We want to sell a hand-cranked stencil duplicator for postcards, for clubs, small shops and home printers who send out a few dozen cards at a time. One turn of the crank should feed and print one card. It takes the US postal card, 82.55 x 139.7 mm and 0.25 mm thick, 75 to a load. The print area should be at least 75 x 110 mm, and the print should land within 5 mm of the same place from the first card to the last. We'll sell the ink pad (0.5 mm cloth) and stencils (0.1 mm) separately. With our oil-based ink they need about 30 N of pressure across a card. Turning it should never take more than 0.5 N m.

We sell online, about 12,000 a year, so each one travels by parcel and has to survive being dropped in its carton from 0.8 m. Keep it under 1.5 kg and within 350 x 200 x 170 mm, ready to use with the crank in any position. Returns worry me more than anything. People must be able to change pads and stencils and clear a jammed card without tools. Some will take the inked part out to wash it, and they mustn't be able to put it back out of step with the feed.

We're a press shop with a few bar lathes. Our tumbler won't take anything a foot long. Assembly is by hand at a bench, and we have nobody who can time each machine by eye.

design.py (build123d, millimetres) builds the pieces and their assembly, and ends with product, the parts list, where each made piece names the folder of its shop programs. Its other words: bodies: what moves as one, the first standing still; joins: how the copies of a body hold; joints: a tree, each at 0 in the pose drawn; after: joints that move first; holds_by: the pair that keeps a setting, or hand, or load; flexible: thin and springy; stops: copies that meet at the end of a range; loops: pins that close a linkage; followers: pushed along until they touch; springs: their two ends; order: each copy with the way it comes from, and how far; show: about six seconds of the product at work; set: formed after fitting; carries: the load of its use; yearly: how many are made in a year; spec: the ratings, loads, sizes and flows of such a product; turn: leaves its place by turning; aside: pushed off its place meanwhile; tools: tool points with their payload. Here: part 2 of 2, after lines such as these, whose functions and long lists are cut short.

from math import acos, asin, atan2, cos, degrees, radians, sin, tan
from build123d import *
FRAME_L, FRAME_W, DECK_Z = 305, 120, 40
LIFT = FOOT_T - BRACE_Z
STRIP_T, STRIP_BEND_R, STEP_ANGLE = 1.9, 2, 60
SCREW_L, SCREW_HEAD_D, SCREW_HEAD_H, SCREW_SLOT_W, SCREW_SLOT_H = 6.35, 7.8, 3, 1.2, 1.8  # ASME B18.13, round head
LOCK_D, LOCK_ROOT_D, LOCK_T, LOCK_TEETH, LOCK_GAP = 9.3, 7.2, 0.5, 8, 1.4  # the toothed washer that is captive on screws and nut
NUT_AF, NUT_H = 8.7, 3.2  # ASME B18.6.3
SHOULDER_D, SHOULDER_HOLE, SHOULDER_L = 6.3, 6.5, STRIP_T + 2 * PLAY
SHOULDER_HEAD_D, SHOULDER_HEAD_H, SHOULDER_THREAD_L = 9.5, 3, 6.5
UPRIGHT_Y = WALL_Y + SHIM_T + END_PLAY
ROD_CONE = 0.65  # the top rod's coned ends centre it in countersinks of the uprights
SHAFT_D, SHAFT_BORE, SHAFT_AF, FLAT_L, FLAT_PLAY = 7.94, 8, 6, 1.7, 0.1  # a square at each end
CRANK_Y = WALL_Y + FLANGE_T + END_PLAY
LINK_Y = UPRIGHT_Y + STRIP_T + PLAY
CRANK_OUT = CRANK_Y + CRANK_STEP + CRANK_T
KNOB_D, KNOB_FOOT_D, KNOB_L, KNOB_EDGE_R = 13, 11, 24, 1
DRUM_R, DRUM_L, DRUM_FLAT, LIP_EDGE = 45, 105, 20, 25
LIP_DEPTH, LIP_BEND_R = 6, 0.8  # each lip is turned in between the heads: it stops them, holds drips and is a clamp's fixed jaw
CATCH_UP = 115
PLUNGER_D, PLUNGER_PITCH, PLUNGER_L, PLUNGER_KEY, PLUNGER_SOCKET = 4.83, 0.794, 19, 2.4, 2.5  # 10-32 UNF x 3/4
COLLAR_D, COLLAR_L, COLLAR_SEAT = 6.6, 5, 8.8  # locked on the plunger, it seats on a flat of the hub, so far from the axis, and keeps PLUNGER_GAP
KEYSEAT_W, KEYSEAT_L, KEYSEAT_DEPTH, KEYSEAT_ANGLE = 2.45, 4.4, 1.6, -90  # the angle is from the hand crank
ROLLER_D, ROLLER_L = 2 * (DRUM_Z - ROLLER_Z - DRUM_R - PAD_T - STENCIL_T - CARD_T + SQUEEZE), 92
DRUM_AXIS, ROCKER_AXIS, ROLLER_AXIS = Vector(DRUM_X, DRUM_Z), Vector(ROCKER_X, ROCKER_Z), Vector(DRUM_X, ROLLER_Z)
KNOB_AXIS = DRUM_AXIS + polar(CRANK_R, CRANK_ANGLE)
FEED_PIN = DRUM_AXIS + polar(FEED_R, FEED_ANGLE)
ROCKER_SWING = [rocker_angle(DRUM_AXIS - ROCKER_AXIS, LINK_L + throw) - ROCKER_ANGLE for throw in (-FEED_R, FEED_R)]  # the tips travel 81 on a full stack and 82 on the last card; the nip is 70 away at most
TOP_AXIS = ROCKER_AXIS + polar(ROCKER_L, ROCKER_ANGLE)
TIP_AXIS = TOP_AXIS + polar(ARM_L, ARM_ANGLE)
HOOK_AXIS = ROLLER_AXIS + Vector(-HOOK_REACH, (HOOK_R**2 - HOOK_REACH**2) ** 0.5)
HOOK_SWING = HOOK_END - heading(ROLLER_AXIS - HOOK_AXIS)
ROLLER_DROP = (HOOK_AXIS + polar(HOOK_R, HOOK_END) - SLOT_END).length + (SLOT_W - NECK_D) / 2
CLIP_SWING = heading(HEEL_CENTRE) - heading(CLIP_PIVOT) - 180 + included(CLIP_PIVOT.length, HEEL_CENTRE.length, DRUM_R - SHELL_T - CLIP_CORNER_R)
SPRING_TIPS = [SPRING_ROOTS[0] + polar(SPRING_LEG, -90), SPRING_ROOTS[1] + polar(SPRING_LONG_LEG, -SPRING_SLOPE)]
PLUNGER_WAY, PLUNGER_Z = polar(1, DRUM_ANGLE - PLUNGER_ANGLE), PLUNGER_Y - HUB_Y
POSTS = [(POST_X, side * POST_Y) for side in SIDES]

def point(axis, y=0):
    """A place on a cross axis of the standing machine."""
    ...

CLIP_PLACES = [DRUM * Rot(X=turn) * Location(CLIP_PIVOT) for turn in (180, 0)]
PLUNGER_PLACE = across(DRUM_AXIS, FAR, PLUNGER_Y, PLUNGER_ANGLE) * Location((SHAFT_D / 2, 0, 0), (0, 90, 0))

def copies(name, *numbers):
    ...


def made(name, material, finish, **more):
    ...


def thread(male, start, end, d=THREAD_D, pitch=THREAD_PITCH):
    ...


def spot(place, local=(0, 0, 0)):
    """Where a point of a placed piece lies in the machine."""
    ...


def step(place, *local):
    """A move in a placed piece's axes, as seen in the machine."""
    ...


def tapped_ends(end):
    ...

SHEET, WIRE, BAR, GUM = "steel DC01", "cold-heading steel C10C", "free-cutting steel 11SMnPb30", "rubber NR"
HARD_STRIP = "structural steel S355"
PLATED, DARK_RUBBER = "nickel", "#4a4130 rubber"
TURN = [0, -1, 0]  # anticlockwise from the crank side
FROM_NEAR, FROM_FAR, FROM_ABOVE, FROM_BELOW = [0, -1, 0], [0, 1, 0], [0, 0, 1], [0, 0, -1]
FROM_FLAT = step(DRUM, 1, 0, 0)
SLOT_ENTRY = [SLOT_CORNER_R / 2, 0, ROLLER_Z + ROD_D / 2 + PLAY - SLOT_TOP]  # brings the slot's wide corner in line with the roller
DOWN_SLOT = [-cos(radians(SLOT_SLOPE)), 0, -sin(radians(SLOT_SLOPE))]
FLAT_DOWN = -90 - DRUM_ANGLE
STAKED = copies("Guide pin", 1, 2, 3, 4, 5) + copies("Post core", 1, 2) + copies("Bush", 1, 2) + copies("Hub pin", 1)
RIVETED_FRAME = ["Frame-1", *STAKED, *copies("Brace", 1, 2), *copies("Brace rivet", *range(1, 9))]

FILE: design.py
CLIPS = [("leading clip", "Stencil clamp-1", 1, CLIP_PLACES[0]), ("trailing clip", "Pad clip-1", 2, CLIP_PLACES[1])]
POST_NAMES = ("near post", "far post")
SPRING_PLUNGER = "flat-nose spring plunger 10-32 x 3/4, 6 to 12 N, with locking patch"

product = {
    "name": "Postcard stencil duplicator",
    "yearly": 12000,
    "pieces": {
        **made("Frame", SHEET, "#403c28 paint"),  # wrinkle enamel
        **made("Brace", SHEET, PLATED),
        **made("Foot", GUM, DARK_RUBBER),
        **made("Guide pin", WIRE, PLATED, set=True),
        **made("Hub pin", WIRE, PLATED, set=True),
        **made("Post core", WIRE, PLATED, set=True),
        **made("Post sleeve", GUM, DARK_RUBBER),
        **made("Bush", "brass C260", PLATED, set=True),
        **made("Roller shaft", WIRE, PLATED),
        **made("Roller core", "brass C260", "brass"),
        **made("Roller", "rubber NBR", "black rubber"),
        **made("Drum shell", "brass C260", "brass"),
        **made("Drum head", SHEET, "tin"),
        **made("Hub", "brass C360", "brass"),
        **made("Drive hub", "brass C360", "brass", threads=[thread(False, *[PLUNGER_WAY * d / 2 + Vector(0, 0, PLUNGER_Z) for d in (2 * COLLAR_SEAT, SHAFT_BORE)], PLUNGER_D, PLUNGER_PITCH)]),
        **made("Plunger collar", "brass C360", "brass", threads=[thread(False, [0, 0, COLLAR_L], [0, 0, 0], PLUNGER_D, PLUNGER_PITCH)]),
        **made("Pad clip", SHEET, "tin"),
        **made("Stencil clamp", SHEET, "tin", folder="pad_clip"),
        **made("Clip rod", WIRE, PLATED),
        **made("Clip spring", "stainless spring steel 301", "stainless steel"),
        **made("Pad hook", "brass C260", "tin"),
        **made("Drum shaft", BAR, "steel", threads=tapped_ends(CRANK_Y + FLAT_L)),
        **made("Hand crank", HARD_STRIP, PLATED),
        **made("Knob pin", WIRE, PLATED, set=True),
        **made("Knob", "ABS", "#f5c000 plastic"),
        **made("Feed crank", HARD_STRIP, PLATED),
        **made("Link", SHEET, PLATED),
        **made("Shoulder screw", WIRE, PLATED, threads=[thread(True, [0, 0, 0], [0, 0, -SHOULDER_THREAD_L])]),
        **made("Rocker shaft", BAR, PLATED, threads=tapped_ends(UPRIGHT_Y + FLAT_L)),
        **made("Rocker rod", BAR, PLATED, threads=tapped_ends(UPRIGHT_Y + ROD_CONE)),
        **made("Upright", HARD_STRIP, PLATED),
        **made("Arm half", SHEET, PLATED),
        **made("Tip axle", WIRE, PLATED),
        **made("Feed tip", GUM, DARK_RUBBER),
        "Screw": {"bought": "slotted round-head sems screw 8-32 x 1/4 with toothed washer", "material": "steel", "finish": PLATED, "threads": [thread(True, [0, 0, 0], [0, 0, LOCK_T - SCREW_L])]},
        "Shim": {"bought": "flat washer AN960-516L", "material": "steel", "finish": PLATED},
        "Retaining ring": {"bought": "crescent retaining ring 5103-25", "material": "spring steel", "finish": "blackened steel", "flexible": True},
        "Nut": {"bought": "hexagon keps nut 8-32 with toothed washer", "material": "steel", "finish": PLATED, "threads": [thread(False, [0, 0, LOCK_T], [0, 0, LOCK_T + NUT_H])]},
        "Plunger": {"bought": SPRING_PLUNGER, "material": "steel", "finish": "blackened steel", "threads": [thread(True, [0, 0, PLUNGER_L], [0, 0, 0], PLUNGER_D, PLUNGER_PITCH)]},
        "Plunger nose": {"bought": SPRING_PLUNGER, "material": "hardened steel", "finish": "steel"},
        "Brace rivet": {"bought": "semi-tubular oval-head rivet 1/8 x 11/64", "material": "steel", "finish": PLATED, "set": True},
        "Arm rivet": {"bought": "semi-tubular oval-head rivet 1/8 x 7/32", "material": "steel", "finish": PLATED, "set": True},
        "Lip rivet": {"bought": "semi-tubular oval-head rivet 0.089 x 3/32", "material": "brass", "finish": "brass", "set": True},
    },
    "bodies": {
        "frame": ["Frame-1"],
        **{name: [f"Post sleeve-{n}"] for n, name in enumerate(POST_NAMES, 1)},
        "crank": ["Drum shaft-1", "Hand crank-1", "Knob pin-1", "Feed crank-1", "Shoulder screw-1", "Nut-1", *copies("Screw", 1, 2)],
        "drum": ["Drum shell-1", "Pad hook-1", "Hub-1", "Drive hub-1", "Plunger-1", "Plunger collar-1", *copies("Drum head", 1, 2), *copies("Lip rivet", 1, 2, 3, 4), *copies("Clip spring", 1, 2)],
        "plunger": ["Plunger nose-1"],
        **{name: [clip, f"Clip rod-{n}"] for name, clip, n, place in CLIPS},
        "knob": ["Knob-1"],
        "rocker": ["Rocker shaft-1", "Rocker rod-1", "Shoulder screw-2", *copies("Upright", 1, 2), *copies("Shim", 1, 2), *copies("Screw", 3, 4, 5)],
        "link": ["Link-1"],
        "feed arm": ["Tip axle-1", *copies("Arm half", 1, 2), *copies("Arm rivet", 1, 2), *copies("Feed tip", 1, 2)],
        "roller shaft": ["Roller shaft-1", *copies("Retaining ring", 1, 2)],
        "roller": ["Roller core-1", "Roller-1"],
    },
    "joins": [
        *[[copy, "Frame-1", "stake"] for copy in STAKED],
        *[[f"Foot-{n}", f"Brace-{(n + 1) // 2}", "glue"] for n in (1, 2, 3, 4)],
        ["Roller-1", "Roller core-1", "overmould"],
        *[[f"Retaining ring-{n}", "Roller shaft-1", "snap"] for n in (1, 2)],
        ["Hub-1", "Drum head-1", "solder"],  # soft solder throughout the drum
        ["Drive hub-1", "Drum head-2", "solder"],
        ["Plunger collar-1", "Plunger-1", "glue"],  # thread-locking compound
        *[[f"Drum head-{n}", "Drum shell-1", "solder"] for n in (1, 2)],
        ["Pad hook-1", "Drum shell-1", "solder"],
        *[[f"Clip rod-{n}", clip, "press"] for name, clip, n, place in CLIPS],
        ["Knob pin-1", "Hand crank-1", "stake"],
        *[["Tip axle-1", f"Arm half-{n}", "press"] for n in (1, 2)],
        *[[f"Feed tip-{n}", "Tip axle-1", "press"] for n in (1, 2)],
    ],
    "joints": [
        {"name": "crank", "type": "hinge", "on": "frame", "moves": "crank", "at": point(DRUM_AXIS), "axis": TURN, "holds_by": "hand"},
        # The shaft turns in the drum only until the plunger's nose drops into the keyseat, and from then on they are one
        {"name": "register", "type": "hinge", "on": "crank", "moves": "drum", "at": point(DRUM_AXIS), "axis": TURN, "range": [-CATCH_UP, 0], "holds_by": ["Plunger nose-1", "Drum shaft-1"]},
        {"name": "plunger", "type": "slide", "on": "drum", "moves": "plunger", "at": spot(PLUNGER_PLACE), "axis": step(PLUNGER_PLACE, 0, 0, -1), "range": [0, KEYSEAT_DEPTH]},
        *[{"name": name, "type": "hinge", "on": "drum", "moves": name, "at": spot(place), "axis": step(place, 0, 0, -1), "range": [0, CLIP_SWING]} for name, clip, n, place in CLIPS],
        *[{"name": name, "type": "hinge", "on": "frame", "moves": name, "at": [*place, LIFT + DECK_Z], "axis": FROM_ABOVE, "holds_by": [f"Post sleeve-{n}", f"Post core-{n}"]}
          for n, (name, place) in enumerate(zip(POST_NAMES, POSTS), 1)],
        {"name": "knob", "type": "hinge", "on": "crank", "moves": "knob", "at": point(KNOB_AXIS, -CRANK_OUT - KNOB_L / 2), "axis": TURN},
        {"name": "rocker", "type": "hinge", "on": "frame", "moves": "rocker", "at": point(ROCKER_AXIS), "axis": TURN, "range": ROCKER_SWING},
        {"name": "link", "type": "hinge", "on": "rocker", "moves": "link", "at": point(TOP_AXIS, LINK_Y + STRIP_T / 2), "axis": TURN},
        # The arm is lifted to load cards; past the upright it swings on, and rests its tips on the table behind at about 289
        {"name": "feed arm", "type": "hinge", "on": "rocker", "moves": "feed arm", "at": point(TOP_AXIS), "axis": TURN, "range": [0, 150]},
        # With the drum's flat down, the roller is lifted over the slots' noses (turn) and let down their long legs (slide)
        {"name": "release", "type": "turn-slide", "on": "frame", "moves": "roller shaft", "at": point(HOOK_AXIS), "axis": DOWN_SLOT, "about": TURN,
         "range": {"turn": [0, HOOK_SWING], "slide": [0, ROLLER_DROP]}, "holds_by": ["Roller shaft-1", "Frame-1"], "after": {"crank": FLAT_DOWN, "release.turn": HOOK_SWING}},
        {"name": "roller", "type": "hinge", "on": "roller shaft", "moves": "roller", "at": point(ROLLER_AXIS), "axis": TURN},
    ],
    "stops": [
        *[{"joint": joint, "at": end, "between": ["Roller shaft-1", "Frame-1"]} for joint, end in (("release.turn", 0), ("release.slide", 0), ("release.slide", ROLLER_DROP))],
        *[{"joint": name, "at": end, "between": [clip, "Drum shell-1"]} for name, clip, n, place in CLIPS for end in (0, CLIP_SWING)],
    ],
    "springs": [{"copy": f"Clip spring-{n}", "from": [name, spot(place, SPRING_TIPS[0])], "to": ["drum", spot(place, SPRING_TIPS[1])]} for name, clip, n, place in CLIPS],
    "loops": [{"between": ["link", "crank"], "at": point(FEED_PIN, CRANK_OUT + SHOULDER_L / 2), "axis": TURN}],
    "followers": [
        {"joint": "feed arm", "between": ["Feed tip-1", "Frame-1"], "toward": -1},  # the arm's weight lays its tips on the deck; in use the cards lie between
        {"joint": "plunger", "between": ["Plunger nose-1", "Drum shaft-1"], "toward": 1},
    ],
    # There are no cables, boards or supply: the hand is the only drive
    "order": [
        {"put": ["Frame-1"]},
        {"put": copies("Guide pin", 1, 2, 3, 4, 5) + copies("Post core", 1, 2), "from": FROM_ABOVE, "travel": 20},
        {"put": ["Bush-1"], "from": FROM_NEAR, "travel": 20},
        {"put": ["Bush-2"], "from": FROM_FAR, "travel": 20},
        {"put": ["Hub pin-1"], "path": [[0, 20, 0], [0, 0, 40]]},
        {"put": copies("Brace", 1, 2), "from": FROM_BELOW, "travel": 45},
        {"put": copies("Brace rivet", 1, 2, 3, 4), "from": FROM_NEAR, "travel": 15},
        {"put": copies("Brace rivet", 5, 6, 7, 8), "from": FROM_FAR, "travel": 15},
        # The rubber is moulded on its core, not pushed on
        {"group": "roller", "steps": [{"put": ["Roller core-1"]}, {"put": ["Roller-1"], "from": FROM_NEAR, "travel": 100}]},
        {"put": ["@roller"], "from": FROM_BELOW, "travel": 50},
        {"put": ["Roller shaft-1"], "from": FROM_NEAR, "travel": 140, "aside": {copy: SLOT_ENTRY for copy in RIVETED_FRAME}},
        {"put": copies("Retaining ring", 1, 2), "from": FROM_BELOW, "travel": 35},
        {"put": copies("Foot", 1, 2, 3, 4), "from": FROM_BELOW, "travel": 15},
        {"put": copies("Post sleeve", 1, 2), "from": FROM_ABOVE, "travel": 30},
        {"group": "near head", "steps": [{"put": ["Drum head-1"]}, {"put": ["Hub-1"], "from": FROM_NEAR, "travel": 20}]},
        {"group": "far head", "steps": [{"put": ["Drum head-2"]}, {"put": ["Drive hub-1"], "from": FROM_FAR, "travel": 20}]},
        *[{"group": name, "steps": [{"put": [clip]}, {"put": [f"Clip spring-{n}"], "from": step(place, -1, 0, 0), "travel": 30}]} for name, clip, n, place in CLIPS],
        # The heads' rounded edges lead them into the shell as far as the lips' turned edges; they are riveted, then soldered. The clips follow through the mouth
        {"group": "drum", "steps": [
            {"put": ["Drum shell-1"]},
            {"put": ["Pad hook-1"], "from": FROM_FLAT, "travel": 20},
            {"put": ["@far head"], "from": FROM_FAR, "travel": 30},
            {"put": ["@near head"], "from": FROM_NEAR, "travel": 30},
            {"put": copies("Lip rivet", 1, 2, 3, 4), "from": FROM_FLAT, "travel": 15},
            *[move for name, clip, n, place in CLIPS for move in (
                {"put": [f"@{name}"], "path": [step(place, -LIP_DEPTH, 0, 0), step(place, 0, -DRUM_FLAT, 0), step(place, DRUM_R, 0, 0)]},
                {"put": [f"Clip rod-{n}"], "from": step(place, 0, 0, -1), "travel": 115},  # the tight ear lies on its head, and that on a hollow anvil
            )],
        ]},
        {"put": ["@drum"], "from": FROM_ABOVE, "travel": 70},
        {"put": ["Drum shaft-1"], "from": FROM_NEAR, "travel": 135},
        {"group": "plunger", "steps": [
            {"put": ["Plunger-1"]},
            {"put": ["Plunger nose-1"], "from": step(PLUNGER_PLACE, 0, 0, -1), "travel": 15},
            {"put": ["Plunger collar-1"], "from": step(PLUNGER_PLACE, 0, 0, -1), "travel": 20},  # locked on in a gauge
        ]},
        {"put": ["@plunger"], "path": [step(PLUNGER_PLACE, 0, 0, 10), [0, 20, 0]]},
        {"group": "handle", "steps": [
            {"put": ["Hand crank-1"]},
            {"put": ["Knob-1"], "from": FROM_NEAR, "travel": 15},
            {"put": ["Knob pin-1"], "from": FROM_NEAR, "travel": 35},
        ]},
        {"put": ["@handle"], "from": FROM_NEAR, "travel": 20},
        {"put": ["Screw-1"], "from": FROM_NEAR, "travel": 20},
        {"group": "drive", "steps": [
            {"put": ["Feed crank-1"]},
            {"put": ["Link-1"], "from": FROM_FAR, "travel": 20},
            {"put": ["Shoulder screw-1"], "from": FROM_FAR, "travel": 20},
            {"put": ["Nut-1"], "from": FROM_NEAR, "travel": 15},
        ]},
        {"group": "near side", "steps": [
            {"put": ["Rocker shaft-1"]},
            {"put": ["Shim-1"], "from": FROM_NEAR, "travel": 15},
            {"put": ["Upright-1"], "from": FROM_NEAR, "travel": 15},
            {"put": ["Screw-3"], "from": FROM_NEAR, "travel": 20},
        ]},
        {"put": ["@near side"], "from": FROM_NEAR, "travel": 135},
        {"group": "arm", "steps": [
            {"put": ["Arm half-2"]},
            {"put": ["Arm half-1"], "from": FROM_NEAR, "travel": 20},
            {"put": copies("Arm rivet", 1, 2), "from": FROM_NEAR, "travel": 15},
            {"put": ["Tip axle-1"], "from": FROM_NEAR, "travel": 40},
            {"put": ["Feed tip-1"], "from": FROM_NEAR, "travel": 20},
            {"put": ["Feed tip-2"], "from": FROM_FAR, "travel": 20},
            {"put": ["Rocker rod-1"], "from": FROM_NEAR, "travel": 130},
        ]},
        {"put": ["@arm"], "path": [[0, 2, 0], [0, 0, 90]]},
        {"put": ["Screw-5"], "from": FROM_NEAR, "travel": 20},
        {"put": ["Shim-2"], "from": FROM_FAR, "travel": 15},
        {"put": ["Upright-2"], "from": FROM_FAR, "travel": 15},
        {"put": ["Screw-4"], "from": FROM_FAR, "travel": 20},
        {"put": ["@drive"], "from": FROM_FAR, "travel": 20},
        {"put": ["Screw-2"], "from": FROM_FAR, "travel": 20},
        {"put": ["Shoulder screw-2"], "from": FROM_FAR, "travel": 20},  # with thread-locking compound
    ],
    "show": [
        {"move": {"crank": CATCH_UP, "knob": -CATCH_UP, "register": -CATCH_UP}, "seconds": 1},
        {"move": {"crank": 1080, "knob": -1080, "roller": (CATCH_UP - 1080) * 2 * DRUM_R / ROLLER_D}, "seconds": 5, "steady": True},
    ],
    "tools": [{"on": "Tip axle-1", "at": point(TIP_AXIS), "payload_kg": 0.003}],  # one card
    "carries": [{"on": ["Frame-1"], "newtons": 2}],  # a stack of 75 cards
    "spec": {
        "grams": 1100,
        "size": [FRAME_L, None, None],
        "work": [{"drive": "crank", "by": "hand", "out": "rocker", "travel": 53, "newtons": 300}],
        "loads": [{"joint": "crank", "newton_metres": 0.5}, {"on": "Roller-1", "newtons": 30, "way": FROM_BELOW}],
    },
}
